Facility-service firms and security integrators want an upright indoor robot that patrols lobbies, shops and offices, greets visitors and alerts a guard. It finds its own way among people, glass doors and stair heads, recognises faces and returns to its dock. It has a head that looks about, a touch screen, and two arms that gesture but carry nothing. The firms rent it out and service it on site with their own technicians. Children will pull at it. Floors are dry and ordinarily dusty, at 5 to 35 °C.

The docks are already installed. Two contact bars, one above the other at 24 mm centres and midway 140 mm above the floor, meet the robot's back and supply 29.9 V at up to 5 A.

The maker is a mid-sized machine builder with machining, sheet-metal, welding and assembly shops. It has regular suppliers of castings, forgings, extrusions, moulded, formed and printed plastics, springs, coatings and electronics.

| Need | Target or limit |
|---|---|
| Volume | 200 a year |
| Works cost | €7,000 |
| Height | 1,600 mm |
| Floor space, arms down | 620 × 620 mm |
| Turning on the spot | in a 900 mm aisle |
| Mass | 55 kg |
| Speed; patrol per charge | 0.7 m/s; 8 h |
| Stop from full speed, level floor | 200 mm |
| Floors | 1:12 ramps, 10 mm door sills |
| Power off | stays put on the ramp; one person can wheel it away |
| Screen | 8 inch or more |
| Head | turns 50° and nods 10° each way |
| Arms | rise 70° forward |
| Sideways pull at an arm's end | 100 N, no damage or overturning |
| Push down on the head; palm on the chest | 100 N each |
| Running into a wall or door frame | 350 N, also near a corner |
| Blow on the emergency stop | 200 N |
| Battery exchange | 30 min, one technician |

The designer's answer:

**Tall body, small footprint**

The hard part is standing up. I plan for 48 kg, or 471 N. A child pulling sideways near a hanging arm's end, 830 mm up, applies 83 N m. The base must resist that and still pass doors, so I want mass low and support wide. A height of 1,445 mm puts the face cameras at about 1,350 mm.

**Wheels in the middle**

Two driven wheels on the centre line, with two castors ahead and two behind, let a round base turn almost within its own outline. Driving at the rear, 188 mm back, would swing the front bumper through a circle of 2 × (188 + 285) = 946 mm, too wide for the aisle.

A 1:12 ramp pulls with 471 / 12 = 39 N, or 1.6 N m a wheel at 82.5 mm radius. Hub motors of 4 N m rated torque cover this. Geared motors in line with the wheels would have only 48 mm between the wheel carriages and the battery tray.

**Keeping grip on a ramp**

At a ramp's foot the castors, 194 mm ahead and 188 mm behind, bridge the bend. Rigid wheels would hang 194 × 188 / 382 / 12 = 8 mm clear. Sprung castors would cure that but let the tall body rock. So the wheels are sprung and the castors are fixed in height.

Each motor is clamped in a milled aluminium carriage on two 10 mm rods. It moves 11 mm up and 10 mm down. Two springs press it down with about 22 N each; with the wheel unit's own weight, 88 N reaches the floor. The wheel's middle stands 45 mm outboard of the rods, so the ball bushes are 55 mm long. After 3.9 mm of rise a polyurethane buffer takes over, which also props the body against a sideways push.

**Stopping, holding, letting go**

At rated torque the wheels brake with 2 × 4 / 0.0825 = 97 N. That is 2.0 m/s², so 0.7 m/s takes 121 mm, or about 165 mm with an estimated 0.06 s of delay. It needs a friction of 97 / 176 = 0.55.

Spring-applied brakes of 2.5 N m hold 61 N when power is off. A guarded button feeds their coils straight from the pack, so a stopped robot can be wheeled away.

At full speed the robot carries 11.8 J. Absorbing that in a 6 mm bumper stroke would take about 2,000 N. So the bumper serves only creeping at 0.1 m/s near obstacles, and the sensors handle the rest.

**Seeing glass, people and stairs**

A scanning lidar maps from a slot in the base, but it can look through glass, so four ultrasonic pairs back it up. Three depth cameras cover low and overhanging things. Two cliff sensors look forward through the slot's roof and see the floor 230 mm ahead of the castors, beyond the stopping distance on a level floor. Down a 1:12 ramp the robot would need about 245 mm, so its speed there must be limited. Three more look straight down for creeping and backing.

**A skeleton of sheet**

At 200 a year I avoid castings and their patterns. A welded frame would need a jig, and machining afterwards. Laser-cut decks on posts of aluminium bar carry two bent 3 mm aluminium uprights, tied by shelves and a shoulder plate.

The base plate is 6.35 mm steel, about 8.2 kg. In aluminium it would save 5.4 kg, but raise the centre of mass from an estimated 362 mm to about 400 mm and lower the resistance to tipping.

**Skins at this volume**

Moulds for the base and torso would swallow the cost aim. Those shells and the head are vacuum formed in ABS, painted, and parted so that each half leaves its tool. Forming scatters, so blocks are screwed to the frame in slots and the front shells bonded to them in place. Moulding is kept for smaller pieces, most with steps or bosses that forming cannot give: chest trim, neck collar, face ring, arm shells and tips.

The black chest panel and shoulder cover are 2 mm acrylic, laser cut and taped on. The 8.9 inch screen hangs on an apron of the shoulder plate, with a stay behind its foot.

**Arms and head that get pulled**

An arm of about 0.55 kg, centred 0.15 m out, needs 0.8 N m. The geared servo is held to 2 N m and can stall at 6. It must not carry the child's sideways pull, so a 12 mm steel shaft in two 6001 bearings does. A 100 N pull at 296 mm gives 29.6 N m. Even if all of it reached the keyway, whose section modulus is about 132 mm³, the stress would be 225 MPa, below C45's yield. Pins stop the arm 5° beyond its range.

The head's cables must pass through the neck's axis, which rules out a servo there. A hollow shaft in two thin bearings is turned by a stepper through a 4:1 belt, giving 1 N m. Swinging a 2 kg head to 60°/s in 0.2 s takes at most 2 × 0.167² × 5.2 = 0.3 N m.

For nodding, I take the 2 kg as centred 85 mm above the axis and 35 mm ahead of it. At full nod that lies 52 mm ahead and needs 1.0 N m of the servo's 2. The nod axis is level with the head's mouth, so the gap round the collar hardly changes.

**Power and leads**

The dock's voltage suits a seven-cell lithium pack of 25.9 V. At 30 Ah and 90 per cent it gives 699 Wh; at 82 W that is 8.5 h. Pack, wheel driver and computers are bought. Three own boards distribute power, read sensors and drive the joints.

The main loom climbs through grommets in the decks. Head cables hang in a slack bow under the neck. The arms need none. The base's rear shell carries no lead; the two buttons on the torso's back have service loops.

**Building and opening it**

Assembly runs upward: base plate, wheels, decks, battery, base shell, uprights, then shoulder and neck units built on the bench, torso front, head and arms. The rear shells go on last and come off first. With the charging contacts unscrewed too, the battery slides out backward on its tray.

Screws from below would mean propping the robot up at every exchange. So the pack is strapped to its tray, whose front corners slide under two milled hooks, and two screws hold it at the back. Two more hold the contacts' bracket, beside the contact block. All four go down into the base plate and are reached from behind, with about 115 mm above them for an angled key.

**Check against the brief**

- Height: met, 1,445 mm of 1,600. Floor space: met, 555 × 532 mm of 620 × 620. Turning: met, 571 mm circle with arms down, in a 900 mm aisle.
- Mass: met by estimate, 48 kg of 55; to be weighed.
- Speed: met, 486°/s at the wheel for 0.7 m/s; 150 W at 4 N m allows about 2,150. Running time: not shown, as the 6 per cent to spare rests on an estimated draw; to be tested on an aged pack, and a larger one fitted if it falls short.
- Stopping: about 165 mm; ballast up to 55 kg would make it 121 × 55 / 48 + 42 = 181 mm, close to the limit of 200. To be tested on polished floors at the final mass; stiffer wheel springs must lower the friction needed.
- Ramps: met, 8 mm of wheel travel used each way. With the rear castors farther back it will be more, and must be checked against the 10 mm there is downward.
- Sills: the wheels follow 10 mm, but a 50 mm castor needs 1.33 times its load to climb a square edge. That is about 200 N for the front pair, more than the drive wheels can grip. Missed from rest; bevelled sills to be tested. Larger castors and stiffer wheel springs must bring that force within the wheels' grip. The castors then swing wider and the springs let the body rock sooner, so both have to be worked out together with the stance, and the body may stand higher.
- Power off: met, 61 N against 39 N. With a dead pack the release does nothing, and one must push against the slipping brakes, with 61 N on the level.
- Screen, head and arm ranges: met, with 8.9 inch, ±60°, ±12° and 80°.
- Arm pull: with the arm hanging, 83 N m against an overturning estimate of about 90; to be tested. Missed with the arm raised, when the pull acts 1,037 mm up and gives 104 N m. The wheels must stand farther apart and the rear castors farther back, so that neither this pull nor a palm on the chest comes near tipping it; how far, and with how much ballast, has to be worked out within 620 mm and 55 kg. The front castors stay, to keep the 230 mm that the cliff sensors see ahead of them, and the rear cliff sensors move back too. The plastic arm's strength is also to be tested. There is no slip clutch, so a swung arm drives its servo backward; the gears must be shown to stand that, or a clutch added.
- Head push: to be tested. At the rear rim it puts about 15 N m on the nod's stop, or 580 N on a 5 mm stud, whose strength must be worked out.
- Palm on the chest: missed if sudden; the panel's strength is to be tested. The joint above the screen may give some 2 mm. A slow push rolls the robot back at 61 N, before it tips. A sudden 100 N at the screen's middle, 1,079 mm up, gives 108 N m against 471 × 0.172 = 81 to overturn it.
- Bumper: to be tested with its pins and guides. In the bar, 350 N at 95 mm from a pin gives about 200 MPa, below the yield of S355.
- Stop button: to be tested as a blow. A steady 200 N, 1,000 mm up, would tip the robot over. How long a blow it stands has to be calculated, and the button set lower if that is too short.
- Battery exchange: to be tested. Behind the base's rear shell, four screws free contacts and tray with the robot on its wheels; the time is still to be taken.
- Dock: met, contacts at 140 mm and 24 mm centres; a charge takes about 6 h.
- Dust and heat: felt rings at the shoulders and a fan; to be tested at 35 °C.
- Finding its way, recognising faces, alerting a guard: sensors, cameras and Wi-Fi are in the model, the software isn't; to be tested at glass doors and stair heads.
- Cost at 200 a year: not costed; suppliers' prices must be set against the €7,000 before release. Formed shells, laser-cut sheet and bought drives serve it.

**To be done next**

The model that follows doesn't have the new stance, castors and wheel springs yet, and all three steps hold up its release:

1. Calculate stance, castors and wheel springs together, and redraw the base.
2. Try the new base on a ramp and a square sill.
3. Time a battery exchange.

design.py (build123d, millimetres) builds the pieces and their assembly, and ends with product, the parts list, where each made piece names the folder of its shop programs. Its other words: bodies: what moves as one, the first standing still; joins: how the copies of a body hold; joints: a tree, each at 0 in the pose drawn; stops: copies that meet at the end of a range; couples: gears, screws, belts and cables; followers: pushed along until they touch; rolls: how it runs on the floor; springs: their two ends; cables: drawn only; order: each copy with the way it comes from, and how far; show: about six seconds of the product at work; along: threaded on before the wire is fixed; bends: pressed aside as the other moves; yearly: how many are made in a year; spec: the ratings, loads, sizes and flows of such a product; drives: what moves each axis. Part 1 of 4:

FILE: design.py
"""The front is -y, the floor z = 0."""
import functools
import math
from bisect import bisect

from build123d import *


UP = (Align.CENTER, Align.CENTER, Align.MIN)
DOWN = (Align.CENTER, Align.CENTER, Align.MAX)
SIDES = (-1, 1)

# ---- Skin: base ----
WALL = 3.5  # formed ABS shells
SEAM = 0.3  # half the gap at the sides: base, light ring and torso part into front and rear halves
BOND = 0.2  # glue line
RIM_Z, RING_Z, TORSO_Z = 48, 330, 354
BASE_PROFILE = [(256, RIM_Z), (263.5, 68), (266, 100), (266, 156), (263.5, 224), (256.5, 285), (248.5, RING_Z)]  # radius, height
RING_R, RING_WALL, RING_GAP = (248.5, 242), 3, 0.6
BAY_Z, BAY_FLOOR, BAY_ROOF = 183, 229, 279  # the lidar bay's opening
BAY_BACK = (-74, -56)  # y of the opening's ends, below and above
FASCIA_WALL, FASCIA_R, FASCIA_DRAFT, LEDGE_R = 3, 264.8, 3, 265.7
FASCIA_CORNERS = [(38, -256), (129, -183), (173, -200.5)]  # nose, end of the window facet, back on the round
FASCIA_WINDOW_Z = 209
SLOT_WALL_Y, SLOT_WALL_R, SLOT_WALL_ANGLE, SLOT_WALL_H = -160, 358, 43.8, BAY_ROOF - BAY_FLOOR - BOND
SLOT_LAP = 10  # the slot's floor and roof reach so far behind its wall
CHEEK_X = 238  # a cheek closes each end of the slot, from here out to the shell
LIDAR_Y = -208
BUMPER_Z, BUMPER_H, BUMPER_R, BUMPER_ANGLE, BUMPER_TRAVEL = 98, 25, 274, 59, 6
BUMPER_T, RUBBER_T = 6.35, 5
SONAR_Z, SONAR_ANGLES, SONAR_SLOT, SONAR_PITCH, SONAR_SLEEVE, BEZEL_T = 156, (-45, 0, 45), (56, 31), 26, 19, 5
PORT, PORT_Z = (96, 94, 8), 257  # the rear shell's window on the service panel
RIB, RIB_PLAY, BASE_RIB_Z, TORSO_RIB_Z = (10, 10), 0.25, (52, 314), (358, 1054)  # ribs behind the side seams: depth and width

# ---- Skin: torso. Rows: height, half width, depth in front, depth behind, fullness in front and behind ----
TORSO_ROWS = [
    (TORSO_Z, 241.5, 241.5, 241.5, 2, 2),
    (396, 228, 228, 228, 2, 2),
    (464, 206.5, 207, 206.5, 2, 2),
    (532, 192.5, 194, 192.5, 2, 2),
    (601, 185, 187, 185, 2, 2),
    (670, 181.5, 185, 181.5, 2, 2),
    (772, 184.5, 193, 182, 2, 2.05),
    (860, 190, 208, 184, 2.07, 2.15),
    (950, 195, 225, 186, 2.32, 2.25),
    (1020, 196, 228, 186, 2.55, 2.35),
    (1090, 196, 215, 184, 2.65, 2.4),
    (1150, 192, 200, 176, 2.65, 2.4),
    (1185, 184, 190, 160, 2.65, 2.4),
    (1215, 168, 180, 132, 2.65, 2.4),
    (1245, 146, 168, 92, 2.65, 2.4),
]
DRAFT = 1.5
SHIELD_Z, SHIELD_TOP, SHIELD_HALF, SHIELD_DEPTH, SHIELD_EDGE = 398, 680, 130, 5, 14  # the sunk shield round the speaker
POD_Z, POD_SLOT, POD_Y = 880, (102, 32), -220  # the raised pod round the chest window
POD_DEPTH, POD_SPREAD = 30, (0.75, 1, 1.7)  # its flanks spread so much for each mm of depth: sideways, down and up
POD_BLEND, POD_ROUND = 16, 2.5  # the flanks blend into the skin and into the pod's face with these radii
WINDOW_SLOT, WINDOW_BEVEL = (95, 26), 2  # all three depth windows
WINDOW_CUT = [size + BOND for size in WINDOW_SLOT]
SPEAKER_Z, SPEAKER_LEAN = 476, 15
GRILLE_HOLES, GRILLE_RINGS = 28, [(41, 3.5), (36, 3), (31, 3), (26, 2.5), (21, 2), (15.5, 1.5), (9.5, 1.2)]  # radius, hole
CHEST_AT, CHEST_LEAN = (-158, 1133), 21  # a point (y, z) on the chest glass, and its lean from upright
CROWN_Z, CROWN_SLOPE, CREST_R = 1225, 7.5, 100  # the shoulders' top at y = 0, its fall to the front, the round between the two
GLASS = 2  # chest glass and shoulder cover
TRIM_WALL, TRIM_LAND, TRIM_LEDGE, TRIM_END = 2.8, 4.4, 5, 48
TRIM_GAP = 1  # gap-filling adhesive takes up the scatter of the formed wall
TRIM_HEM = [(TRIM_END, 1184), (-20, 1174), (-80, 1168), (-120, 1148), (-151, 1090), (-181, 1020), (-205, 965), (-224, 923), (-250, 890)]  # y, z of its lower edge
GLASS_HALF = 145
CHEST_RIB_DEPTH, CHEST_RIB_LAP, CHEST_RIB_PLAY, CHEST_RIB_TAPE = 12, 8, 1, 0.15  # the rib behind the joint of glass and cover
GLASS_OUTLINE = [(GLASS_HALF, 0), (138, -48), (128, -95), (112, -140), (92, -170), (66, -190), (35, -200), (0, -203)]  # across, down the slope
SCREEN, SCREEN_DROP = (194, 121), 79  # 8.9 inch; its middle lies this far below the glass's top edge
ARM_Z, ARM_X = 1080, 198
ARM_BACK, ARM_CROWN, ARM_WALL, ARM_SPLIT = 8, 31, 2.5, -200  # the gold tip begins this far below the pivot
ARM_OUTLINE = [(0, 52), (28, 42), (48, 14), (55, -30), (54, -110), (47, -200), (33, -262), (17, -288), (0, -296)]  # half width, height from the pivot
SHOULDER_HOLE, FELT_T = 24, 2
HATCH_Z, HATCH, HATCH_GAP = 705, (184, 260), 0.6
HATCH_VENTS = [(x, 770 + 12 * k) for x in (-32, 32) for k in range(4)]
VENT = (54, 6)
STOP_Z, RELEASE_Z = 1000, 935  # stop button and brake release
STOP_HOLE, SOCKET_HOLE, BEACON_HOLE = 22.5, 16.5, 12.5  # standard 22 mm, GX16 and M12 panel holes
SHELL_HOLE = 5  # for the rear shells' M4 screws, with play for the forming

# ---- Skin: head ----
HEAD_Z, HEAD_R, HEAD_H, HEAD_WALL = 1349, 167, 96, 3  # the head parts at its equator
FACE_AT, FACE_LEAN = (0, -124.5, 1352.5), 6
FACE_RING, FACE = (117, 67), (109, 59)  # half axes
RING_T, RING_LEDGE, PANE = 4.4, 1.2, 3
EYE_X, EYE_D, EYE_DEPTH = 50, 52, 17
EYE_SPIGOT, EYE_BORE, EYE_PILOT, EYE_BAR = 1.5, 12.5, (1.8, 8.5), (140, 38, 5)  # the bar ties both cups, and so keeps both pictures level
EYE_BOARD, EYE_PITCH, LENS_HOLDER = 32, 28, 16  # standard 32 mm board camera
STRIP_H, STRIP_T, STRIP_FROM = 20, 1, 66  # the black strip begins this many degrees from the front
NECK_Y, NECK_R, NECK_FOOT, NECK_TOP, NECK_WALL = 16, 59, 78, 1278, 2.5
HEAD_MOUTH = (61, 65)  # half axes of the opening round the collar; at any nod the gap is too narrow for a finger
SMILE_Z, SMILE_R, SMILE_W = -17, 14, 3.5


BASE_T, PLATE_T, DECK_T, SHEET, TOP_T = 6.35, 4.76, 3.04, 1.9, 2.66  # stock sheet gauges
PLATE_Z, PLATE_R, POST_L, POST_D, POST_THREAD = 68.5, 252, 120, 15.875, 15
PLATE_TOP = PLATE_Z + BASE_T
MID_Z = PLATE_TOP + POST_L
MID_TOP = MID_Z + DECK_T
DECK_Z = MID_TOP + POST_L
DECK_TOP = DECK_Z + PLATE_T
MID_R, DECK_R = 250, 241
LOWER_POST, UPPER_POST, FRONT_CASTOR, REAR_CASTOR = (150, 104), (130, 85), (104, -194), (114, 188)  # the castors swivel 3 clear of the rim, which the forming scatters
CASTOR_D, CASTOR_W, CASTOR_TRAIL, CASTOR_STEM = 50, 18, 16, 20
WHEEL_D, WHEEL_W, WHEEL_X = 165, 44, 190  # 6.5 inch hub motor; x of its inner face
AXLE_Z, AXLE_D, AXLE_FLAT, AXLE_L, AXLE_BORE = WHEEL_D / 2, 16, 6.5, 42, 9
BRAKE, BRAKE_GAP = (80, 18), 0.3  # the spring-applied brake in each hub
CARRIAGE, CARRIAGE_X, CAP, CAP_SCREW_Y = (34, 120, 57), 167, (34, 46, 20), 15
CAP_SCREW_SINK = (11, 26)
CARRIAGE_Z = AXLE_Z + AXLE_FLAT
ROD_D, ROD_Y, ROD_TOP_D, BUSH = 10, 45, 12.7, (19, 55)  # LM10LUU; it is long to bear the wheel's overhang
BUSH_SEAT = BUSH[0] + 0.03  # play for retaining compound
GROMMET_WALL, GROMMET_RIM, GROMMET_LIP, GROMMET_BARB, LEAD_HOLE = 2.5, 2, 1.5, 0.7, 12
BUFFER, BUMP = (20, 4), 11  # the crest of a 1:12 ramp lifts the wheels by 7.9, a door sill by 10
BUMP_BUFFER, BUMP_STUD = (25, 45), 12  # each carriage meets it after 3.9; at 10 N/mm it damps the rise, and props the body against a push from the side
DROOP = CARRIAGE_Z - PLATE_TOP - BUFFER[1]
SPRING_Z = CARRIAGE_Z + CARRIAGE[2]
SPRING = dict(wire=1.6, outer=18, active_coils=8.5, free_length=61.5, fitted_length=MID_Z - SPRING_Z)
BATTERY, BATTERY_Y, STRAP_W, PAD_T = (150, 200, 108), 60, 50, 4
STRAP_X = BATTERY[0] / 2 + 17
TRAY_EAR, TRAY_EAR_X = (24, 44), 86  # the tray's two ears at the back take its screws
HOOK, HOOK_LIP = (24, 26, 6), 9  # the tray's front corners slide in under these
DRIVER, DRIVER_Y = (150, 97, 31), -125
AIR_INLET, AIR_INLET_Y = (130, 26), (-58, 177)
COMPUTER, COMPUTER_Y = (150, 115, 42), -35
PIN_X, PIN_D, PIN_HEAD_D, PIN_HOLE = 140, 8, 15.875, 20
GUIDE, GUIDE_Y, SPRING_POCKET, CLIP_WAY = (32, 38, 32), -196, (12.7, 14), (20, 12)  # each clip goes on from below, through the base plate
GUIDE_SLOT = (9.3, 8.1)  # wide enough for the bar to rock when one end is struck
BUMPER_SPRING = dict(wire=1, outer=12, active_coils=5, free_length=30, fitted_length=SPRING_POCKET[1] + BUMPER_TRAVEL)
SWITCH_BRACKET, SWITCH_PILOT, ADJUST = (16, 36, 59), 1.7, 3  # width, foot, height; the length of adjusting slots between centres
AHEAD_ANGLES, AHEAD_R, AHEAD_TILT, AHEAD_BRACKET, AHEAD_WINDOW = (-28, 28), 218, 40, (52, 20, 26), (38, 22)  # two cliff sensors look out through the roof of the lidar slot
DOCK_Z, DOCK_Y, DOCK, CONTACT, CONTACT_PITCH = 140, 243, (110, 56, 21), (80, 10, 6), 24
DOCK_WINDOW = (DOCK[0] + 2, DOCK[1] + 2, 7)
SERVICE, SERVICE_Y, SERVICE_BEND = (110, 28, 112), 236, 83  # width, foot, height; it hangs from the torso deck, so that the rear shell carries no lead
SWITCH_X, SWITCH_DROP, SONAR_DROP, BEACON_DROP = 24, 32, 67, 94  # on it: main switch and socket, then the two sensors that guide it backward onto its dock
BLOCK, BLOCK_REACH, BLOCK_TAIL = (15.875, 15.875), 21, 9  # bonded blocks: bar section, from the screw to the shell and to the inner end
STEEP, GENTLE, HEAD_BLOCK_T = 9, 5, 12  # their mitres; the head's are cut to its curve from sheet
LED_R, LED_H, LED_ANGLE, CARRIER_T = 176, 30, 88, 2  # behind the lidar's plate, which lifts out past it
CAMERA, CAMERA_PITCH = (80, 24, 20), 45
LIDAR_BODY, LIDAR_HOOD, LIDAR_PITCH = (50, 50, 40), (48, 37, 51.5), 40
BOARD_T, BOARD_LIFT, BOARD_EDGE = 1.6, 10, 5
POWER_BOARD, BASE_BOARD, JOINT_BOARD = (140, 80), (110, 80), (100, 80)
POWER_PLUGS = dict(battery=(-55, 18), switch=(-15, 27), wheels=(56, 18), dock=(-60, -4), socket=(-58, -21), stop=(-33, -32), base=(-14, -32), lidar=(3, -32), computer=(18, -31), logic=(33, -31), joints=(51, -32),
                   release=(-44.25, 5.5), brakes=(-65, 15))
BASE_PLUGS = dict(supply=(34, -33), host=(17, -33), torso=(4, -33), wheels=(-12, -33), beacon=(-31, -33), lights=[(47, -4), (47, 7)],
                  sonars=[(-46, y) for y in (-22, -11, 0, 11)], cliffs=[(x, 33) for x in (-39, -28, -17, -6, 5)], bumpers=[(17, 33), (27, 33)])
JOINT_PLUGS = dict(supply=(41, -12), servo_supply=(41, 17), bus=(-24, -33), servos=[(x, 32) for x in (32, 17, 2)], stepper=(12, -33), home=(-18, 33), smile=(-31, 33))

# ---- Torso frame ----
UPRIGHT_X, UPRIGHT_T, UPRIGHT_HALF, UPRIGHT_LEG, TAB_W, TAB_X = 130, 3.04, 62, 30, 90, 111
SHELF_TOPS, SHELF_R, SHELF_LEG = (545, 867.5), ((178, 178), (186, 178)), 24  # radii in front and behind
TOP_Z = 1140  # top of the shoulder plate
PANEL_Z, PANEL = 705, (2 * UPRIGHT_X - 4, 280)
LOOM_SLOT, LOOM_Y, TOP_SLOT, TOP_SLOT_AT, YOKE_HOLE = (90, 44), 25, (80, 34), (72, 35), 30
FAN_Y, FAN_SIZE, FAN_T, FAN_PITCH, FAN_BORE = 112, 80, 25, 71.5, 76.4
SPEAKER_Y, SPEAKER_CUT, SPEAKER_PITCH = -183, 73, 63
SCREEN_BACK, VESA = 15, 75  # VESA 75 on the screen's back
STAY_W, STAY_LEG, STAY_DROP = (100, 2 * TAB_X + 22), 18, 12  # the screen's stay: its width at the screen and at the uprights, its flanges, and how far it lies below the lower VESA screws
STAY_HOLE = 5  # for M4, with play for the bends
HATCH_LUG, INSERT_D = (16, 40, 8), 5  # hole for an M4 heat-set insert
DRIVER_HOLE = 12  # in the lower shelf, over the foot screws

# ---- Shoulders and neck ----
SERVO, SERVO_AXIS, SERVO_DOWN, SERVO_DISC, SERVO_HOLES, DISC_R = (40.4, 20), 10.1, 26.7, 16.1, (49.5, 10), 7  # standard 40 x 20 servo
ARM_RANGE, PAN_RANGE, TILT_RANGE = (-20, 80), (-60, 60), (-12, 12)
OVERRUN, TILT_OVERRUN = 5, 1.5  # from the end of a range to its hard stop
SHOULDER_BEARING, PAN_BEARING, TILT_BEARING = (12, 28, 8), (30, 42, 7), (5, 13, 4)  # 6001, 6806, F695
RING_FIT, SHAFT_FIT, PIN_FIT, SLIP = 0.02, 0.01, 0.02, 0.02  # on the diameter. No shoulder or pan bearing has both rings tight (N7, k6); a ring that slips is set in retaining compound
TILT_SEAT, TILT_JOURNAL = TILT_BEARING[1] - 0.01, TILT_BEARING[0] + 0.004  # the small bearing has less play to give
SHOULDER_STACK, SHOULDER_BOLT_R, SPACER, FLANGE_T = 56, 25, (7, 30), 6
SHAFT_HEAD, SHAFT_END = (22, 113.4, 126), 221  # the shaft's head: diameter and its faces' x
KEYHOLE, SERVO_FLOAT = (8, 64), 5.4  # the stop pin's way through the upright; the servo plate's holes, in which it centres itself on the drive pins
ARM_PIN_SIZE, DRIVE_PIN, PAN_PIN_SIZE, PAN_STOP_SIZE = (6, 60), (3, 8), (4, 32), (4, 16)
KEY, KEY_X, KEYWAY, HUB_KEYWAY = (20, 4, 4), 209.5, (3.97, 2.5), (4.02, 7.8)  # DIN 6885 A; widths, depth in the shaft, and from the hub's axis
HUB_SCREW_X, HUB_BOLT_R, HUB_NOSE = 217, 17, 20
PAN_STACK, PAN_LIP, PAN_BOLT_R, PAN_BORE, PAN_TOP, PAN_PIN_Z, PAN_STOP_R = 40, 8, 35, 20, 1219, 1194, 24.5
BELT_PITCH, BELT_W, BELT_TEETH, PULLEY_TEETH, PAN_MOTOR_Y = 2, 10, 125, (80, 20), 72.47  # GT2
PULLEY_TOP, PULLEY_HUB = TOP_Z - 5, 7
NEMA_PITCH, NEMA_PILOT = 31, 22  # NEMA 17 face
BELT_SLACK, BELT_TAKE_UP = 5, 2  # the motor slides in so far to let the belt over the flanges, and out so far to tighten it
HOME_Y = -50
TILT_Z, FORK_X, FORK_Y, YOKE_W, STUD_X, TILT_STOP_R = 1262, 28, (-26, 44), 48, 32, 26  # the axis is level with the head's mouth, whose edge thus slides along the collar
HEAD_PLATE_Z, HEAD_TAB_R, HEAD_SCREW_Z = 1338, 162.8, 1354
MIC_Z, MIC_RING, MIC_SEAL = 1431, (70, 36), (1.6, 1.1)  # the ring under the crown; its foam gasket, free and squeezed
MIC_PITCH, MIC_PORT, MIC_DUCT, MIC_PILOT = 40, 2, 3, 2.3


def unit(angle):
    return math.cos(math.radians(angle)), math.sin(math.radians(angle))


def around(radius, angle):
    """x and y at that radius, so many degrees from the front."""
    return radius * unit(angle)[1], -radius * unit(angle)[0]


def ease(t):
    t = min(max(t, 0), 1)
    return t * t * (3 - 2 * t)


def steps(*spans):
    """Stations from spans of (start, end, count)."""
    return [a + (b - a) * k / n for a, b, n in spans for k in range(n)] + [spans[-1][1]]


def blend(rows, at):
    """The row at that first value, on a smooth curve through the rows."""
    k = min(max(bisect([r[0] for r in rows], at) - 1, 0), len(rows) - 2)
    a, b, before, after = rows[k], rows[k + 1], rows[max(k - 1, 0)], rows[min(k + 2, len(rows) - 1)]
    h = b[0] - a[0]
    t = (at - a[0]) / h
    rate = lambda p, q, i: (q[i] - p[i]) / (q[0] - p[0]) * h
    return [(1 + 2 * t) * (1 - t) ** 2 * a[i] + t * (1 - t) ** 2 * rate(before, b, i) + t * t * (3 - 2 * t) * b[i] + t * t * (t - 1) * rate(a, after, i) for i in range(1, len(a))]


def torso_radius(angle, z, relief=False):
    """From the centre line to the skin, so many degrees from the front."""
    half, front, back, n_front, n_back = blend(TORSO_ROWS, z)
    c, s = unit(angle)
    deep, n = (front, n_front) if c > 0 else (back, n_back)
    r = (abs(s / half) ** n + abs(c / deep) ** n) ** (-1 / n)
    r -= math.tan(math.radians(DRAFT)) * (n - 1.7) * abs(r * c) * math.exp(-abs(r * c) / 30) * 1.5  # draft beside the seam
    if relief and c > 0.5 and z < SHIELD_TOP:  # the shield is deepest at its foot and fades out upward
        rise = SHIELD_TOP - SHIELD_Z
        u, v = abs(r * s) / SHIELD_HALF, (SHIELD_TOP - z) / rise
        level = (u ** 2.6 + v ** 2.6) ** (1 / 2.6)
        inside = (1 - level) * level ** 1.6 / math.hypot(u ** 1.6 / SHIELD_HALF, v ** 1.6 / rise)
        r -= SHIELD_DEPTH * ease(v * 1.25) * (ease(inside / SHIELD_EDGE) if level > 0.6 else 1)
    return r


def torso_point(angle, z, out=0.0, relief=False):
    """A point on the skin, or so far outside it (inside, if negative), at that height."""
    r = torso_radius(angle, z, relief)
    a = min(max(angle, -89.5), 89.5) if abs(angle) <= 90 else angle
    across = (torso_radius(a + 0.2, z, relief) - torso_radius(a - 0.2, z, relief)) / (math.radians(0.4) * r)
    upward = (torso_radius(angle, z + 1, relief) - torso_radius(angle, z - 1, relief)) / 2
    return Vector(*around(r + out * math.sqrt(1 + across ** 2 + upward ** 2), angle), z)


def torso_plane(angle, z, out=0.0):
    """The plane that touches the skin there; its z points outward."""
    along = torso_point(angle + 0.3, z, out) - torso_point(angle - 0.3, z, out)
    upward = torso_point(angle, z + 1, out) - torso_point(angle, z - 1, out)
    return Plane(torso_point(angle, z, out), along, along.cross(upward))


def lofted(angles, zones, out, wall=0, relief=False):
    """The skin over those angles, lofted zone by zone (from, to, steps): a wall of that thickness, or else solid to its chord."""
    def section(z):
        lines = [Edge.make_spline([torso_point(a, z, o, relief) for a in angles], parameters=angles) for o in ((out, out - wall) if wall else (out,))]
        ends = [(lines[0] @ k, lines[1] @ k) for k in (0, 1)] if wall else [(lines[0] @ 1, lines[0] @ 0)]
        return Wire([lines[0], Edge.make_line(*ends[-1]), *lines[1:], *(Edge.make_line(*e) for e in ends[:-1])])

    first, *rest = [Solid.make_loft([section(z) for z in steps(zone)]) for zone in zones]
    return first.fuse(*rest, glue=True) if rest else first


FRONT_ANGLES = steps((-89.9, -44, 12), (-44, 44, 50), (44, 89.9, 12))
REAR_ANGLES = steps((90.1, 269.9, 40))
FRONT_ZONES = [(TORSO_Z, 530, 30), (530, 780, 22), (780, 1224, 26)]
REAR_ZONES = [(TORSO_Z, 1100, 30), (1100, 1244, 24)]


@functools.cache
def yoke_body(out):
    return lofted(steps((-125, 125, 50)), [(900, 1240, 24)], out)


def at(point, z=(0, 0, 1), x=None):
    return Plane(origin=point, x_dir=x, z_dir=z).location


def spots(points, z, up=1):
    """Places on a level face; up is the side that the screw's head is on."""
    return [at((x, y, z), (0, 0, up), (1, 0, 0)) for x, y in points]


def corners(x, y):
    return [(i * x, j * y) for i in SIDES for j in SIDES]


def pair(x, y=0):
    return [(i * x, y) for i in SIDES]


def ring_of(radius, angles):
    return [around(radius, a) for a in angles]


def on(frames, places):
    return [f * p for f in frames for p in places]


def lifted(places, by):
    return [p * Pos(0, 0, by) for p in places]


def under(places, thickness):
    """Turned over, on the far face of a sheet that thick."""
    return [p * Pos(0, 0, -thickness) * Rot(180, 0, 0) for p in places]


def drill(places, d, origin=Location(), reach=6):
    """Holes in the piece that is being built, which stands at origin."""
    with Locations(*[origin.inverse() * p for p in places]):
        Cylinder(d / 2, 2 * reach, mode=Mode.SUBTRACT)


def slots(places, origin=Location(), reach=15):
    """Adjusting slots for M4 screws, along each place's x."""
    with Locations(*[origin.inverse() * p for p in places]):
        Box(ADJUST, CLEAR[4], 2 * reach, mode=Mode.SUBTRACT)
        with Locations(*pair(ADJUST / 2)):
            Cylinder(CLEAR[4] / 2, 2 * reach, mode=Mode.SUBTRACT)


def turned(points):
    """The half section (radius, z) of a round piece."""
    with BuildSketch(Plane.XZ) as section:
        Polygon(*points, align=None)
    return section.sketch


def flange(middle, heading, width, angle, length, t, round_r=3):
    """A flange on the edge of a sheet that lies on z = 0: outward at that heading, up or down by that angle, inside radius t, with a flat of that length."""
    way = math.copysign(1, angle)
    edge = Pos(*middle, t / 2) * Rot(0, 0, heading)
    hinge = Axis((0, 0, 1.5 * t * way), (0, -way, 0))
    with BuildPart() as bend:
        with BuildSketch(Plane.YZ):
            Rectangle(width, t)
        revolve(axis=hinge, revolution_arc=abs(angle))
    with BuildPart() as leg:
        Box(length, width, t, align=(Align.MIN, Align.CENTER, Align.CENTER))
        if round_r:
            fillet(leg.edges().filter_by(Axis.Z).group_by(Axis.X)[-1], round_r)
    return [edge * bend.part.solid(), edge * leg.part.solid().rotate(hinge, abs(angle))]


def base_radius(z):
    return blend([(h, r) for r, h in BASE_PROFILE], z)[0]


# ---- Places. A fastening is a list of places on the face where two pieces meet, z toward the screws' heads ----
TURNS = [Rot(0, 0, 180), Location()]  # right and left, as the robot has them: -x first
FLIP = Rot(180, 0, 0)
CLEAR = {2: 2.4, 2.2: 2.6, 3: 3.4, 4: 4.5, 5: 5.5, 6: 6.6}
CLINCH = {3: 4.2, 4: 5.4, 5: 6.4}  # shank holes of self-clinching nuts and standoffs

CHEST = Plane((0, *CHEST_AT), (1, 0, 0), (0, -unit(CHEST_LEAN)[0], unit(CHEST_LEAN)[1]))
CROWN = Plane((0, 0, CROWN_Z), (1, 0, 0), (0, -unit(CROWN_SLOPE)[1], unit(CROWN_SLOPE)[0]))
CREST_TURN = 90 - CHEST_LEAN - CROWN_SLOPE
CREST_CORNER = CHEST.origin + CHEST.y_dir * ((CROWN.origin - CHEST.origin).dot(CROWN.z_dir) / CHEST.y_dir.dot(CROWN.z_dir))
CREST_LEG = CREST_R * math.tan(math.radians(CREST_TURN / 2))
CHEST = CHEST.shift_origin(CREST_CORNER - CHEST.y_dir * CREST_LEG)  # on the glass's top edge
FACE_PLANE = Plane(FACE_AT, (1, 0, 0), (0, -unit(FACE_LEAN)[0], unit(FACE_LEAN)[1]))


def facet_plane(side):
    (x0, y0), (x1, y1) = FASCIA_CORNERS[:2]
    along = Vector(x1 - x0, side * (y1 - y0)).normalized()
    out, lean = Vector(along.Y, -along.X), math.tan(math.radians(FASCIA_DRAFT))
    middle = Vector(side * (x0 + x1) / 2, (y0 + y1) / 2, FASCIA_WINDOW_Z) - out * lean * (FASCIA_WINDOW_Z - BAY_Z - BOND)
    return Plane(middle, along, out + Vector(0, 0, lean))


FACETS = [facet_plane(s) for s in SIDES]
POD = Plane((0, POD_Y, POD_Z), (1, 0, 0), (0, -1, 0))
SONARS = [at((*around(264, a), SONAR_Z), (*around(1, a), 0), (*unit(a), 0)) for a in SONAR_ANGLES]
PORT_AT = at((0, SERVICE_Y, PORT_Z), (0, 1, 0), (-1, 0, 0))
RIBS = on(TURNS, [Plane.XZ.location])
GRILLE = Plane(torso_point(0, SPEAKER_Z, relief=True), (1, 0, 0), (0, -unit(SPEAKER_LEAN)[0], unit(SPEAKER_LEAN)[1]))
CHEEKS = on([Pos(0, BAY_BACK[1] + BOND + FASCIA_WALL / 2)], RIBS)

# Chassis
PLATE, MID_DECK, TORSO_DECK = Pos(0, 0, PLATE_Z), Pos(0, 0, MID_Z), Pos(0, 0, DECK_Z)
CASTORS = [Pos(s * x, y, PLATE_Z) * Rot(0, 0, -90) for s in SIDES for x, y in (FRONT_CASTOR, REAR_CASTOR)]
WHEELS = on(TURNS, [at((WHEEL_X, 0, AXLE_Z), (1, 0, 0), (0, 0, 1))])
CARRIAGES = on(TURNS, [Pos(CARRIAGE_X, 0, CARRIAGE_Z)])
CAP_FIX = spots([(0, -CAP_SCREW_Y), (0, CAP_SCREW_Y)], 0)
ROD_SPOTS = corners(CARRIAGE_X, ROD_Y)
BUMP_FIX = spots(pair(CARRIAGE_X), MID_Z)
POST_FEET = spots(corners(*LOWER_POST) + ROD_SPOTS, PLATE_TOP, -1)
POST_HEADS = spots(corners(*LOWER_POST) + ROD_SPOTS, MID_Z)
UPPER_FEET, UPPER_HEADS = spots(corners(*UPPER_POST), MID_TOP, -1), spots(corners(*UPPER_POST), DECK_Z)
TRAY = Pos(0, BATTERY_Y, PLATE_TOP)
STRAP_FIX = on([TRAY], spots(corners(STRAP_X, STRAP_W / 2 - 10), 0))
TRAY_EARS, TRAY_FIX = pair(TRAY_EAR_X, BATTERY[1] / 2), on([TRAY], spots(pair(TRAY_EAR_X, BATTERY[1] / 2 + 11), 0))
HOOKS, HOOK_HOLES = [Pos(x, y, PLATE_TOP) for x, y in pair(90, BATTERY_Y - 103)], spots(pair(6, -6), 0)
HOOK_FIX = on(HOOKS, HOOK_HOLES)
DRIVER_AT = Pos(0, DRIVER_Y, PLATE_TOP)
COMPUTER_AT = Pos(0, COMPUTER_Y, MID_TOP)


def unit_fix(size):
    """The four screws in the foot of a bought box."""
    return spots(corners(size[0] / 2 - 5, size[1] / 2 - 12), 0)


def board_fix(size):
    return spots(corners(size[0] / 2 - BOARD_EDGE, size[1] / 2 - BOARD_EDGE), 0)


DRIVER_FIX, COMPUTER_FIX = on([DRIVER_AT], unit_fix(DRIVER)), on([COMPUTER_AT], unit_fix(COMPUTER))
POWER_AT, BASE_BOARD_AT = Pos(70, 150, MID_Z + BOARD_LIFT), Pos(-62, 150, MID_Z + BOARD_LIFT)
DECK_BOARD_FIX = on([POWER_AT], board_fix(POWER_BOARD)) + on([BASE_BOARD_AT], board_fix(BASE_BOARD))
MID_LOOMS, LOOM_HOLE = [*pair(116, 20), (-22, 214)], LOOM_SLOT[1]
CLIFFS = [Pos(*around(236, a), PLATE_Z) * Rot(0, 0, a) * FLIP for a in (-164, 0, 164)]  # these look straight down, for creeping and backing
CLIFF_HOLES = spots(pair(18.5), 0)
CLIFF_FIX, CLIFF_LEADS = on(CLIFFS, CLIFF_HOLES), spots([(-125, 135), (0, -214), (125, 135)], PLATE_Z, -1)
AHEAD_FEET = [Rot(0, 0, a) * Pos(0, -AHEAD_R, DECK_Z - SHEET) for a in AHEAD_ANGLES]
AHEAD_SEAT = Pos(0, 0, -SHEET) * Rot(-AHEAD_TILT, 0, 0) * Pos(0, AHEAD_BRACKET[2] - 10, SHEET) * FLIP
AHEAD_FOOT_HOLES = spots(pair(14, -11), SHEET)
AHEAD = on(AHEAD_FEET, [AHEAD_SEAT])
AHEAD_FIX, AHEAD_FOOT_FIX = on(AHEAD, CLIFF_HOLES), on(AHEAD_FEET, AHEAD_FOOT_HOLES)
GUIDES = [Pos(x, GUIDE_Y, PLATE_TOP) for x, _ in pair(PIN_X)]
GUIDE_HOLES = spots(pair(10.5, (SPRING_POCKET[1] + GUIDE[1]) / 2), 0)
GUIDE_FIX = on(GUIDES, GUIDE_HOLES)
PIN_END, CLIP = 5, (6, 12.3, 0.7)  # DIN 6799 clip: groove, outside, thickness
PIN_TAIL = GUIDE_Y + GUIDE[1]
PIN_TAILS = [at((x, PIN_TAIL, BUMPER_Z), (0, -1, 0), (s, 0, 0)) for s, (x, _) in zip(SIDES, pair(PIN_X))]
PIN_L = PIN_TAIL + math.sqrt(BUMPER_R ** 2 - PIN_X ** 2) - 0.1
PIN_MITRE = math.degrees(math.asin(PIN_X / BUMPER_R))
# Each switch is set in its slots, against a gauge pin in the guide and before the decks go on, to trip after 1.5 of the stroke; its overtravel and its long, springy lever take the rest
SWITCH_FEET = [Pos(x - 4.8, PIN_TAIL + 19.4, PLATE_TOP) * Rot(0, 0, -90) for x, _ in pair(PIN_X)]
SWITCH_SEAT = at((0, 0, SWITCH_BRACKET[2] - 10), (0, 1, 0), (0, 0, -1))
SWITCH_FOOT_HOLES = spots([(0, -16), (0, -28)], 0)
SWITCHES, SWITCH_FOOT_FIX = on(SWITCH_FEET, [SWITCH_SEAT]), on(SWITCH_FEET, SWITCH_FOOT_HOLES)
LEVER_HINGE, LEVER_L, LEVER_LIFT, LEVER_SWING = Pos(-8.6, -7.6, 3.2), 36, 10.5, 10
SWITCH_HOLES = spots(pair(4.75), 0)
DOCK_FOOT = Pos(0, DOCK_Y, PLATE_TOP)
DOCK_FIX = on([DOCK_FOOT], spots(pair(DOCK[0] / 2 + 10, -20), 0))  # beside the contact block, to be reached from behind
DOCK_AT = at((0, DOCK_Y, DOCK_Z), (0, 1, 0), (1, 0, 0))
DOCK_BLOCK_FIX = on([DOCK_AT], spots(corners(DOCK[0] / 2 - 8, DOCK[1] / 2 - 8), 0, -1))
CONTACTS = on([DOCK_AT], spots([(0, -CONTACT_PITCH / 2), (0, CONTACT_PITCH / 2)], DOCK[2]))
CONTACT_HOLES = spots(pair(25), 0, -1)
SERVICE_FOOT = TURNS[0] * Pos(0, -SERVICE_Y, DECK_Z - SHEET)
SERVICE_FACE = SERVICE_FOOT * Pos(0, 0, -SHEET) * Rot(SERVICE_BEND, 0, 0) * Pos(0, 0, 2 * SHEET)
SERVICE_FIX = on([SERVICE_FOOT], spots(pair(35, SERVICE[1] / 2), SHEET))
MAIN_SWITCH, CHARGE_SOCKET = [SERVICE_FACE * Pos(x, y) for x, y in pair(SWITCH_X, -SWITCH_DROP)]
REAR_SONAR, BEACON = SERVICE_FACE * Pos(0, -SONAR_DROP, BEZEL_T + BOND / 2), SERVICE_FACE * Pos(0, -BEACON_DROP)
LIDAR = at((0, LIDAR_Y, DECK_TOP), (0, 0, -1), (1, 0, 0))
LIDAR_PLATE = Pos(0, LIDAR_Y, DECK_TOP)
LIDAR_FIX = on([LIDAR_PLATE], spots(corners(LIDAR_PITCH / 2, LIDAR_PITCH / 2), 0))
LIDAR_PLATE_FIX = on([LIDAR_PLATE], spots(corners(36, 14), 0))

# Depth cameras: a bracket's origin is on its shelf, under the camera's back
CAMERA_FEET = [Pos(f.origin.X, f.origin.Y, MID_TOP) * Rot(0, 0, math.degrees(math.atan2(f.x_dir.Y, f.x_dir.X))) * Pos(0, CAMERA[2] + 7) for f in FACETS] + [Pos(0, -178, SHELF_TOPS[1])]
CAMERA_SEAT = at((0, 0, CAMERA[1] / 2 + 0.3), (0, -1, 0), (1, 0, 0))
CAMERA_HOLES, CAMERA_FOOT_HOLES = spots(pair(CAMERA_PITCH / 2), 0, -1), spots(pair(14, 17), 0)
CAMERA_FOOT_FIX = on(CAMERA_FEET, CAMERA_FOOT_HOLES)

# Torso frame
UPRIGHT_H = TOP_Z - TOP_T - DECK_TOP
UPRIGHTS = on(TURNS, [at((UPRIGHT_X, 0, DECK_TOP), (-1, 0, 0), (0, -1, 0))])
TAB_SPOTS = corners(TAB_X, 30)
FOOT_FIX, TOP_FIX = spots(TAB_SPOTS, DECK_TOP), spots(TAB_SPOTS, TOP_Z - TOP_T)
SHELVES = [Pos(0, 0, z - SHEET) for z in SHELF_TOPS]
SHELF_FIX = [on(TURNS, [at((UPRIGHT_X - UPRIGHT_T, y, z - 15), (1, 0, 0)) for y in (-35, 35)]) for z in SHELF_TOPS]
PANEL_AT = at((0, -UPRIGHT_HALF - SHEET, PANEL_Z), (0, 1, 0), (-1, 0, 0))
PANEL_FIX = on([PANEL_AT], spots(corners(TAB_X, PANEL[1] / 2 - 15), SHEET, -1))
HOST, CONVERTER, AMPLIFIER = (130, 95, 24), (84, 58, 24), (70, 50, 18)
HOST_AT, AMPLIFIER_AT = PANEL_AT * Pos(-28, 82, SHEET), PANEL_AT * Pos(62, -15, SHEET)
CONVERTERS = [PANEL_AT * Pos(x, -100, SHEET) for x in (-50, 50)]
PANEL_UNIT_FIX = on([HOST_AT], unit_fix(HOST)) + on([AMPLIFIER_AT], unit_fix(AMPLIFIER)) + on(CONVERTERS, unit_fix(CONVERTER))
JOINT_BOARD_AT = PANEL_AT * Pos(-42, -16, BOARD_LIFT)
JOINT_BOARD_FIX = on([JOINT_BOARD_AT], board_fix(JOINT_BOARD))
FAN = Pos(0, FAN_Y, SHELF_TOPS[0])
FAN_HOLES = spots(corners(FAN_PITCH / 2, FAN_PITCH / 2), 0)
FAN_FIX = on([FAN], FAN_HOLES)
SPEAKER = at((0, SPEAKER_Y, SPEAKER_Z), GRILLE.z_dir, (1, 0, 0))
SPEAKER_HOLES = spots(corners(SPEAKER_PITCH / 2, SPEAKER_PITCH / 2), 0)
SPEAKER_FIX = on([SPEAKER], SPEAKER_HOLES)
SPEAKER_FOOT = Pos(0, 0, SHELF_TOPS[0] - 2 * SHEET)
SPEAKER_FOOT_FIX = spots(pair(32, -145), SHELF_TOPS[0] - SHEET)
TOP_PLATE = Pos(0, 0, TOP_Z - TOP_T)
SCREEN_AT = CHEST.location * Pos(0, -SCREEN_DROP, -SCREEN_BACK)
SCREEN_HOLES = spots(corners(VESA / 2, VESA / 2), 0, -1)
SCREEN_FIX = on([SCREEN_AT], SCREEN_HOLES)
APRON_FIX, STAY_HEAD_FIX = SCREEN_FIX[1::2], lifted(SCREEN_FIX[::2], TOP_T)  # the two lower screws take the stay too
STAY = SCREEN_AT * Pos(0, -VESA / 2 - STAY_DROP, -TOP_T - 2 * SHEET) * Rot(-90, 0, 0)  # its y runs back, square to the screen
STAY_L = (-UPRIGHT_HALF - 2 * SHEET - (STAY * Pos(0, 0, -SHEET)).position.Y) / unit(CHEST_LEAN)[0]
STAY_FOOT_FIX = [at((x, -UPRIGHT_HALF, (STAY * Pos(0, STAY_L, -SHEET)).position.Z - STAY_LEG / 2), (0, -1, 0)) for x, _ in pair(TAB_X)]

# Shell fixings
HALF_BLOCK = BLOCK[1] / 2


def block_seats(inner, angles, z, mitre):
    """Blocks whose mitred ends lie against a shell's inner face, which is inner(angle, z) from the centre line; x points at the shell."""
    seats = []
    for angle in angles:
        middle, before, after = [Vector(*around(inner(a, z), a), z) for a in (angle, angle - 1, angle + 1)]
        along = (after - before).normalized()
        out = along.cross(Vector(0, 0, 1))
        tips = [middle + along * u + Vector(0, 0, v) - out * v * math.tan(math.radians(mitre)) for u, v in corners(BLOCK[0] / 2, HALF_BLOCK)]
        proud = max(math.hypot(p.X, p.Y) - inner(math.degrees(math.atan2(p.X, -p.Y)), p.Z) for p in tips)
        seats.append(at(middle - out * (BLOCK_REACH + proud - 0.03), (0, 0, mitre), out))
    return seats


def block_fix(seats, up):
    return [at(s.position + Vector(0, 0, up * HALF_BLOCK), (0, 0, up), (1, 0, 0)) for s in seats]


def mitred_end(mitre):
    return Pos(BLOCK_REACH, 0) * Rot(0, 90 - mitre, 0)


def on_skin(places, outer):
    """Moved out from the blocks' ends to where a button head bears on the skin, which is outer(angle, z) from the centre line."""
    def proud(place):
        rim = [(place * Pos(x, y, WALL)).position for x, y in ring_of(3.8, range(0, 360, 45))]
        return max(outer(math.degrees(math.atan2(p.X, -p.Y)), p.Z) - math.hypot(p.X, p.Y) for p in rim)

    return [p * Pos(0, 0, WALL + proud(p)) for p in places]


def in_base(angle, z):
    return base_radius(z) - WALL * math.hypot(1, (base_radius(z + 1) - base_radius(z - 1)) / 2)


def in_torso(angle, z):
    point = torso_point(angle, z, -WALL)
    return math.hypot(point.X, point.Y)


def in_head(z):
    return (HEAD_R - HEAD_WALL) * math.sqrt(1 - ((z - HEAD_Z) / (HEAD_H - HEAD_WALL)) ** 2)


BLOCK_ANGLES = (-55, 55, 135, 225)  # two take the rear shell's screws; two are bonded to the front shell on the frame, which is their jig
SKIRT_SEATS = block_seats(in_base, BLOCK_ANGLES, PLATE_TOP + HALF_BLOCK, -GENTLE)
BROW_SEATS = block_seats(in_base, BLOCK_ANGLES, DECK_Z - HALF_BLOCK, STEEP)
WAIST_SEATS = block_seats(in_torso, BLOCK_ANGLES, SHELF_TOPS[0] - SHEET - HALF_BLOCK, STEEP)
CHEST_SEATS = block_seats(in_torso, (-51, 51), SHELF_TOPS[1] + HALF_BLOCK, -STEEP) + block_seats(in_torso, BLOCK_ANGLES[2:], SHELF_TOPS[1] + HALF_BLOCK, -GENTLE)
TOP_SEATS = block_seats(in_torso, (-70, 70), TOP_Z - TOP_T - HALF_BLOCK, GENTLE) + block_seats(in_torso, BLOCK_ANGLES[2:], TOP_Z - TOP_T - HALF_BLOCK, STEEP)
HEAD_BLOCK_Z = HEAD_PLATE_Z - HALF_BLOCK
HEAD_SEATS = [at((*around(in_head(HEAD_BLOCK_Z) - BLOCK_REACH - 0.14, a), HEAD_BLOCK_Z), x=(*around(1, a), 0)) for a in (-65, 65, 135, 225)]
SKIRT_FIX, CHEST_FIX = block_fix(SKIRT_SEATS, -1), block_fix(CHEST_SEATS, -1)
BROW_FIX, WAIST_FIX, TOP_BLOCK_FIX, HEAD_BLOCK_FIX = [block_fix(s, 1) for s in (BROW_SEATS, WAIST_SEATS, TOP_SEATS, HEAD_SEATS)]
STEEP_SEATS, GENTLE_SEATS = BROW_SEATS + WAIST_SEATS + CHEST_SEATS[:2] + TOP_SEATS[2:], SKIRT_SEATS + CHEST_SEATS[2:] + TOP_SEATS[:2]
BASE_REAR_FIX = on_skin(on(SKIRT_SEATS[2:], [mitred_end(GENTLE)]) + on(BROW_SEATS[2:], [mitred_end(STEEP)]), lambda angle, z: base_radius(z))
TORSO_REAR_FIX = on_skin(on(WAIST_SEATS[2:] + TOP_SEATS[2:], [mitred_end(STEEP)]) + on(CHEST_SEATS[2:], [mitred_end(GENTLE)]), torso_radius)
HATCH_SEATS = [torso_plane(180 + a, HATCH_Z + s * HATCH[1] / 2, -WALL - 0.25).location * Rot(0, 0, 90 + 90 * s) for s in SIDES for a in (-18, 18)]
HATCH_LUG_HOLE = Pos(0, 11)
HATCH_FIX = on(HATCH_SEATS, [HATCH_LUG_HOLE])
STOP_BUTTON, RELEASE_BUTTON = [torso_plane(180, z).location for z in (STOP_Z, RELEASE_Z)]

# Shoulders: z runs outward from the upright's outer face, y is up
SHOULDERS = on(TURNS, [at((UPRIGHT_X, 0, ARM_Z), (1, 0, 0), (0, 1, 0))])
ARM_MID = sum(ARM_RANGE) / 2
STOP_ANGLE = ARM_RANGE[1] - ARM_MID + OVERRUN + math.degrees(math.asin((SPACER[0] + ARM_PIN_SIZE[0]) / 2 / SHOULDER_BOLT_R))
SHOULDER_HOLES = spots(ring_of(SHOULDER_BOLT_R, (-STOP_ANGLE, STOP_ANGLE, 180 - STOP_ANGLE, 180 + STOP_ANGLE)), 0)
SHOULDER_UNITS = [f * Rot(0, 0, -s * ARM_MID) for s, f in zip(SIDES, SHOULDERS)]  # the four spacers are also the arm's stops, two at each end of its range
SHOULDER_FIX = on(SHOULDER_UNITS, SHOULDER_HOLES)
SERVO_SEAT = Pos(0, 0, -UPRIGHT_T - SPACER[1])
SERVO_EARS = spots([(SERVO_AXIS - SERVO[0] / 2 + x, y) for x, y in corners(SERVO_HOLES[0] / 2, SERVO_HOLES[1] / 2)], 0)
DISC_TAPS, DISC_PINS = spots([(0, -DISC_R), (0, DISC_R)], SERVO_DISC), spots(pair(DISC_R), SERVO_DISC)
SERVO_TURN = Rot(0, 0, 90)
SHOULDER_SERVOS = on(SHOULDER_UNITS, [SERVO_SEAT * SERVO_TURN])
SHOULDER_HORNS = on(SHOULDERS, [SERVO_SEAT])
ARMS = lifted(SHOULDERS, ARM_X - UPRIGHT_X)
HUB_HOLES = spots(ring_of(HUB_BOLT_R, (45, 135, 225, 315)), ARM_BACK, -1)
ARM_BOSSES, TIP_BOSSES = [(0, -45), (0, -175)], [(0, -218), (0, -258)]

# Neck and head
NECK = Pos(0, NECK_Y)
PAN_BASE = NECK * Pos(0, 0, TOP_Z)
PAN_FIX = on([PAN_BASE], spots(ring_of(PAN_BOLT_R, (45, 135, 225, 315)), 0))
PAN_STOP_ANGLE = PAN_RANGE[1] + OVERRUN + math.degrees(math.asin(PAN_STOP_SIZE[0] / PAN_STOP_R))
PAN_STOPS = on([PAN_BASE], spots(ring_of(PAN_STOP_R, (-PAN_STOP_ANGLE, PAN_STOP_ANGLE)), PAN_STACK + PAN_LIP))
PAN_MOTOR = NECK * at((0, PAN_MOTOR_Y, TOP_Z), (0, 0, -1), (1, 0, 0))
MOTOR_HOLES = spots(corners(NEMA_PITCH / 2, NEMA_PITCH / 2), 0)
MOTOR_FIX = on([PAN_MOTOR], MOTOR_HOLES)
BELT_AT = NECK * at((0, 0, PULLEY_TOP - PULLEY_HUB - 1.5 - BELT_W / 2), (0, 0, 1), (0, 1, 0))
HOME_FOOT = PAN_BASE * Pos(0, HOME_Y)
HOME_FIX = on([HOME_FOOT], spots(pair(10, -17), 0))
HOME_SWITCH = NECK * at((0, HOME_Y, PAN_PIN_Z), (0, 1, 0), (1, 0, 0))
HOME_SWITCH_HOLES = spots(pair(9.5), 0)
FORK = NECK * Pos(0, 0, PAN_TOP)
FORK_FIX = on([FORK], spots(ring_of(20.5, (45, 135, 225, 315)), 0))
TILT_SERVO = NECK * at((FORK_X, 0, TILT_Z), (1, 0, 0), (0, -1, 0))
YOKE_X = FORK_X + SERVO_DISC
TILT_STUDS = [NECK * at((-STUD_X, 0, z), (1, 0, 0)) for z in (TILT_Z, TILT_Z - TILT_STOP_R)]  # the pivot, and the stop in its slot
HEAD_YOKE = NECK * at((0, 0, HEAD_PLATE_Z), (0, 0, -1), (1, 0, 0))
HEAD_PLATE = Pos(0, 0, HEAD_PLATE_Z)
HEAD_PLATE_FIX = on([NECK], spots(corners(21, 14), HEAD_PLATE_Z))
HEAD_TAB_ANGLES = (90, 180, 270)
HEAD_TAB_FIX = [at((*around(HEAD_TAB_R, a), HEAD_SCREW_Z), (*around(1, a), 0)) for a in HEAD_TAB_ANGLES]
MIC_MOUNT = Pos(0, 0, MIC_Z)
MIC_AT = MIC_MOUNT * Pos(0, 0, -MIC_SEAL[1] - BOARD_T)
MIC_HOLES = spots(ring_of(sum(MIC_RING) / 4, (0, 90, 180, 270)), 0, -1)
MIC_PORTS = corners(MIC_PITCH / 2, MIC_PITCH / 2)
EYES = [FACE_PLANE.location * Pos(x, 0, RING_LEDGE + BOND) for x in (-EYE_X, EYE_X)]
EYE_BAR_AT = FACE_PLANE.location * Pos(0, 0, RING_LEDGE + BOND - EYE_DEPTH - EYE_BAR[2])
EYE_CAMERAS = lifted(EYES, -EYE_DEPTH - EYE_BAR[2])
EYE_HOLES = spots(corners(EYE_PITCH / 2, EYE_PITCH / 2), 0, -1)
EYE_FIX = on(EYE_CAMERAS, EYE_HOLES)

# ---- Base shells ----
def base_section(out):
    """Half section of the base inside its outer face, or inside a face so far out from it."""
    points = [(base_radius(z) + out * math.hypot(1, (base_radius(z + 1) - base_radius(z - 1)) / 2), z) for z in steps((RIM_Z, 100, 5), (100, RING_Z, 10))]
    with BuildSketch(Plane.XZ) as section:
        with BuildLine():
            Spline(*points)
            Polyline(points[-1], (0, RING_Z), (0, RIM_Z), points[0])
        make_face()
    return section.sketch


@functools.cache
def base_half(side):
    with BuildPart() as shell:
        revolve(base_section(0) - base_section(-WALL), Axis.Z, -180 if side < 0 else 180)
        split(bisect_by=Plane((0, side * SEAM, 0), z_dir=(0, side, 0)))
    return shell.part


def bay_opening(reach=300):
    """The lidar bay's opening, seen from the side."""
    low, high = BAY_BACK
    with BuildSketch(Plane.YZ) as opening:
        Polygon((-reach, BAY_Z), (low, BAY_Z), (high, BAY_FLOOR), (high, BAY_ROOF), (-reach, BAY_ROOF), align=None)
        fillet([v for v in opening.vertices() if v.X > 1 - reach], 3.5)
    return opening.sketch


def make_base_front():
    with BuildPart() as shell:
        add(base_half(-1))
        extrude(bay_opening(), 300, both=True, mode=Mode.SUBTRACT)
        with BuildSketch(*SONARS):
            SlotOverall(*SONAR_SLOT)
        extrude(amount=15, both=True, mode=Mode.SUBTRACT)
        drill(lifted(PIN_TAILS, PIN_L), PIN_HOLE, reach=30)
    return shell.part


def make_base_rear():
    with BuildPart() as shell:
        add(base_half(1))
        with BuildSketch(DOCK_AT):
            RectangleRounded(*DOCK_WINDOW)
        extrude(amount=40, mode=Mode.SUBTRACT)
        with BuildSketch(PORT_AT):
            RectangleRounded(*PORT)
        extrude(amount=40, mode=Mode.SUBTRACT)
        drill(BASE_REAR_FIX, SHELL_HOLE)
    return shell.part


def seam_rib(inner, ends):
    """Half its width is bonded in a front shell, and the rear shell's edge laps the other half. x is the radius, y the height."""
    edge = [(inner(90, z) - RIB_PLAY, z) for z in steps((*ends, 24))]
    with BuildPart() as rib:
        with BuildSketch():
            with BuildLine():
                outside, inside = Spline(*edge), Spline(*[(r - RIB[0], z) for r, z in edge])
                for end in (0, 1):
                    Line(outside @ end, inside @ end)
            make_face()
        extrude(amount=RIB[1] / 2, both=True)
    return rib.part


def make_base_rib():
    return seam_rib(in_base, BASE_RIB_Z)


def make_torso_rib():
    return seam_rib(in_torso, TORSO_RIB_Z)


@functools.cache
def fascia_body(inset):
    """The sensor fascia's outer form, or the room inside it."""
    half = [*FASCIA_CORNERS, (FASCIA_R * unit(5)[0], -FASCIA_R * unit(5)[1])]
    with BuildPart() as body:
        with BuildSketch(Plane.XY.offset(BAY_Z + BOND)) as plan:
            with BuildLine():
                Polyline(*[(-x, y) for x, y in half[2::-1]], *half[:3])
                RadiusArc(half[2], half[3], -FASCIA_R)
                RadiusArc((-half[2][0], half[2][1]), (-half[3][0], half[3][1]), FASCIA_R)
                Line(half[3], (-half[3][0], half[3][1]))
            make_face()
            fillet(plan.vertices(), 12)
            if inset:
                offset(amount=-inset)
        extrude(amount=BAY_FLOOR - BAY_Z - BOND - inset, taper=FASCIA_DRAFT)
        fillet(body.faces().sort_by(Axis.Z)[-1].edges(), 5 - inset)
    return body.part


def slot_wall_plan(behind):
    """All that lies behind the slot's wall by so much or more."""
    with BuildSketch() as plan:
        with Locations((0, SLOT_WALL_Y + SLOT_WALL_R)):
            Circle(SLOT_WALL_R - behind)
    return plan.sketch


FASCIA_END = Plane((0, BAY_BACK[0] - 1.4, BAY_Z), (1, 0, 0), (0, BAY_FLOOR - BAY_Z, BAY_BACK[0] - BAY_BACK[1]))


def make_sensor_fascia():
    with BuildPart() as fascia:
        add(fascia_body(0))
        with Locations((0, 0, BAY_Z + BOND)):
            Cylinder(LEDGE_R, FASCIA_WALL, align=UP)  # the ledge under the facets
        add(fascia_body(FASCIA_WALL), mode=Mode.SUBTRACT)
        split(bisect_by=FASCIA_END, keep=Keep.BOTTOM)
        extrude(slot_wall_plan(SLOT_LAP), 300, mode=Mode.SUBTRACT)
        with BuildSketch(*FACETS):
            SlotOverall(*WINDOW_CUT)
        extrude(amount=6, both=True, mode=Mode.SUBTRACT)
    return fascia.part


def make_slot_wall():
    with BuildPart() as wall:
        with BuildSketch(Plane.XZ.rotated((0, 0, -90 - SLOT_WALL_ANGLE))):
            with Locations((SLOT_WALL_R, 0)):
                Rectangle(FASCIA_WALL, SLOT_WALL_H, align=(Align.MAX, Align.MIN))
        revolve(axis=Axis.Z, revolution_arc=2 * SLOT_WALL_ANGLE)
    return wall.part


def make_slot_roof():
    with BuildPart() as roof:
        with BuildSketch():
            Circle(base_radius(BAY_ROOF + FASCIA_WALL) - WALL - 0.15)
            add(slot_wall_plan(SLOT_LAP), mode=Mode.SUBTRACT)
            with Locations((0, BAY_BACK[1])):
                Rectangle(600, 300, align=(Align.CENTER, Align.MAX), mode=Mode.INTERSECT)
            with Locations((0, LIDAR_Y)):
                Circle(LIDAR_HOOD[0] / 2 + 1.5, mode=Mode.SUBTRACT)
            for a, sensor in zip(AHEAD_ANGLES, AHEAD):
                beam = sensor * Pos(0, 0, (sensor.position.Z - BAY_ROOF - FASCIA_WALL / 2) / unit(AHEAD_TILT)[0])
                with Locations((beam.position.X, beam.position.Y)):
                    SlotOverall(*AHEAD_WINDOW, rotation=a, mode=Mode.SUBTRACT)
        extrude(amount=FASCIA_WALL)
    return roof.part


def make_slot_cheek():
    low, high = BAY_FLOOR - FASCIA_WALL, BAY_ROOF + FASCIA_WALL
    edge = [(math.sqrt(in_base(90, z) ** 2 - BAY_BACK[1] ** 2), z) for z in (low, (low + high) / 2, high)]
    with BuildPart() as cheek:
        with BuildSketch():
            with BuildLine():
                ThreePointArc(*edge)
                Polyline(edge[2], (CHEEK_X, high), (CHEEK_X, low), edge[0])
            make_face()
        extrude(amount=FASCIA_WALL / 2, both=True)
    return cheek.part


def make_sensor_window():
    with BuildPart() as window:
        with BuildSketch():
            SlotOverall(*WINDOW_SLOT)
        extrude(amount=-PANE)
        chamfer(window.faces().sort_by(Axis.Z)[-1].edges(), WINDOW_BEVEL)
    return window.part


def make_sonar_bezel():
    with BuildPart() as bezel:
        with BuildSketch():
            SlotOverall(SONAR_SLOT[0] - 2 * BOND, SONAR_SLOT[1] - 2 * BOND)
            with Locations(*pair(SONAR_PITCH / 2)):
                Circle(SONAR_SLEEVE / 2 + 0.1, mode=Mode.SUBTRACT)
        extrude(amount=-BEZEL_T)
    return bezel.part


def light_ring_section(inset):
    return turned([(0, 0), (RING_R[0] - inset, 0), (RING_R[1] - inset, TORSO_Z - RING_Z - RING_GAP), (0, TORSO_Z - RING_Z - RING_GAP)])


def make_light_ring():
    with BuildPart() as ring:
        revolve(light_ring_section(0) - light_ring_section(RING_WALL), Axis.Z, 180)
        split(bisect_by=Plane((0, SEAM, 0), z_dir=(0, 1, 0)))
    return ring.part


def make_bumper_bar():
    with BuildPart() as bar:
        with BuildSketch(Plane.XZ.rotated((0, 0, -90 - BUMPER_ANGLE))):
            with Locations((BUMPER_R, 0)):
                Rectangle(BUMPER_T, BUMPER_H, align=(Align.MIN, Align.CENTER))
        revolve(axis=Axis.Z, revolution_arc=2 * BUMPER_ANGLE)
    return bar.part


def make_bumper_rubber():
    r = BUMPER_R + BUMPER_T + 0.1
    with BuildPart() as rubber:
        with BuildSketch(Plane.XZ.rotated((0, 0, -90 - BUMPER_ANGLE))):
            with BuildLine():
                arc = ThreePointArc((r + 1.5, BUMPER_H / 2), (r + RUBBER_T, 0), (r + 1.5, -BUMPER_H / 2))
                Polyline(arc @ 1, (r, -BUMPER_H / 2), (r, BUMPER_H / 2), arc @ 0)
            make_face()
        revolve(axis=Axis.Z, revolution_arc=2 * BUMPER_ANGLE)
    return rubber.part


# ---- Torso shells ----
def crest_section(drop):
    """Side view of all that lies behind the chest plane and under the shoulders' top, by that much or more."""
    side = lambda v: (v.Y, v.Z)
    start, end = CHEST.origin - CHEST.z_dir * drop, CREST_CORNER + CROWN.y_dir * CREST_LEG - CROWN.z_dir * drop
    foot, back = start - CHEST.y_dir * 400, end + CROWN.y_dir * 400
    with BuildSketch(Plane.YZ) as section:
        with BuildLine():
            RadiusArc(side(start), side(end), CREST_R - drop)
            Polyline(side(end), side(back), (back.Y, 300), (foot.Y, 300), side(foot), side(start))
        make_face()
    return section.sketch


def crest(drop):
    with BuildPart() as prism:
        extrude(crest_section(drop), 300, both=True)
    return prism.part


SHELL_DROP = TRIM_LAND + 0.1
SHOULDER_AXIS = at((0, 0, ARM_Z), (1, 0, 0))


@functools.cache
def torso_half(side):
    return lofted(FRONT_ANGLES, FRONT_ZONES, 0, WALL, True) if side < 0 else lofted(REAR_ANGLES, REAR_ZONES, 0, WALL)


def pod_body(inset):
    """The pod round the chest window, or the room inside it."""
    sections = []
    for back in (inset, POD_DEPTH):
        side, down, up = [back * rate - inset * math.hypot(1, rate) for rate in POD_SPREAD]
        with BuildSketch(POD.offset(-back)) as section:
            with Locations((0, (up - down) / 2)):
                SlotOverall(POD_SLOT[0] + 2 * side, POD_SLOT[1] + down + up)
        sections.append(section.sketch)
    with BuildPart() as pod:
        loft(sections)
    return pod.part
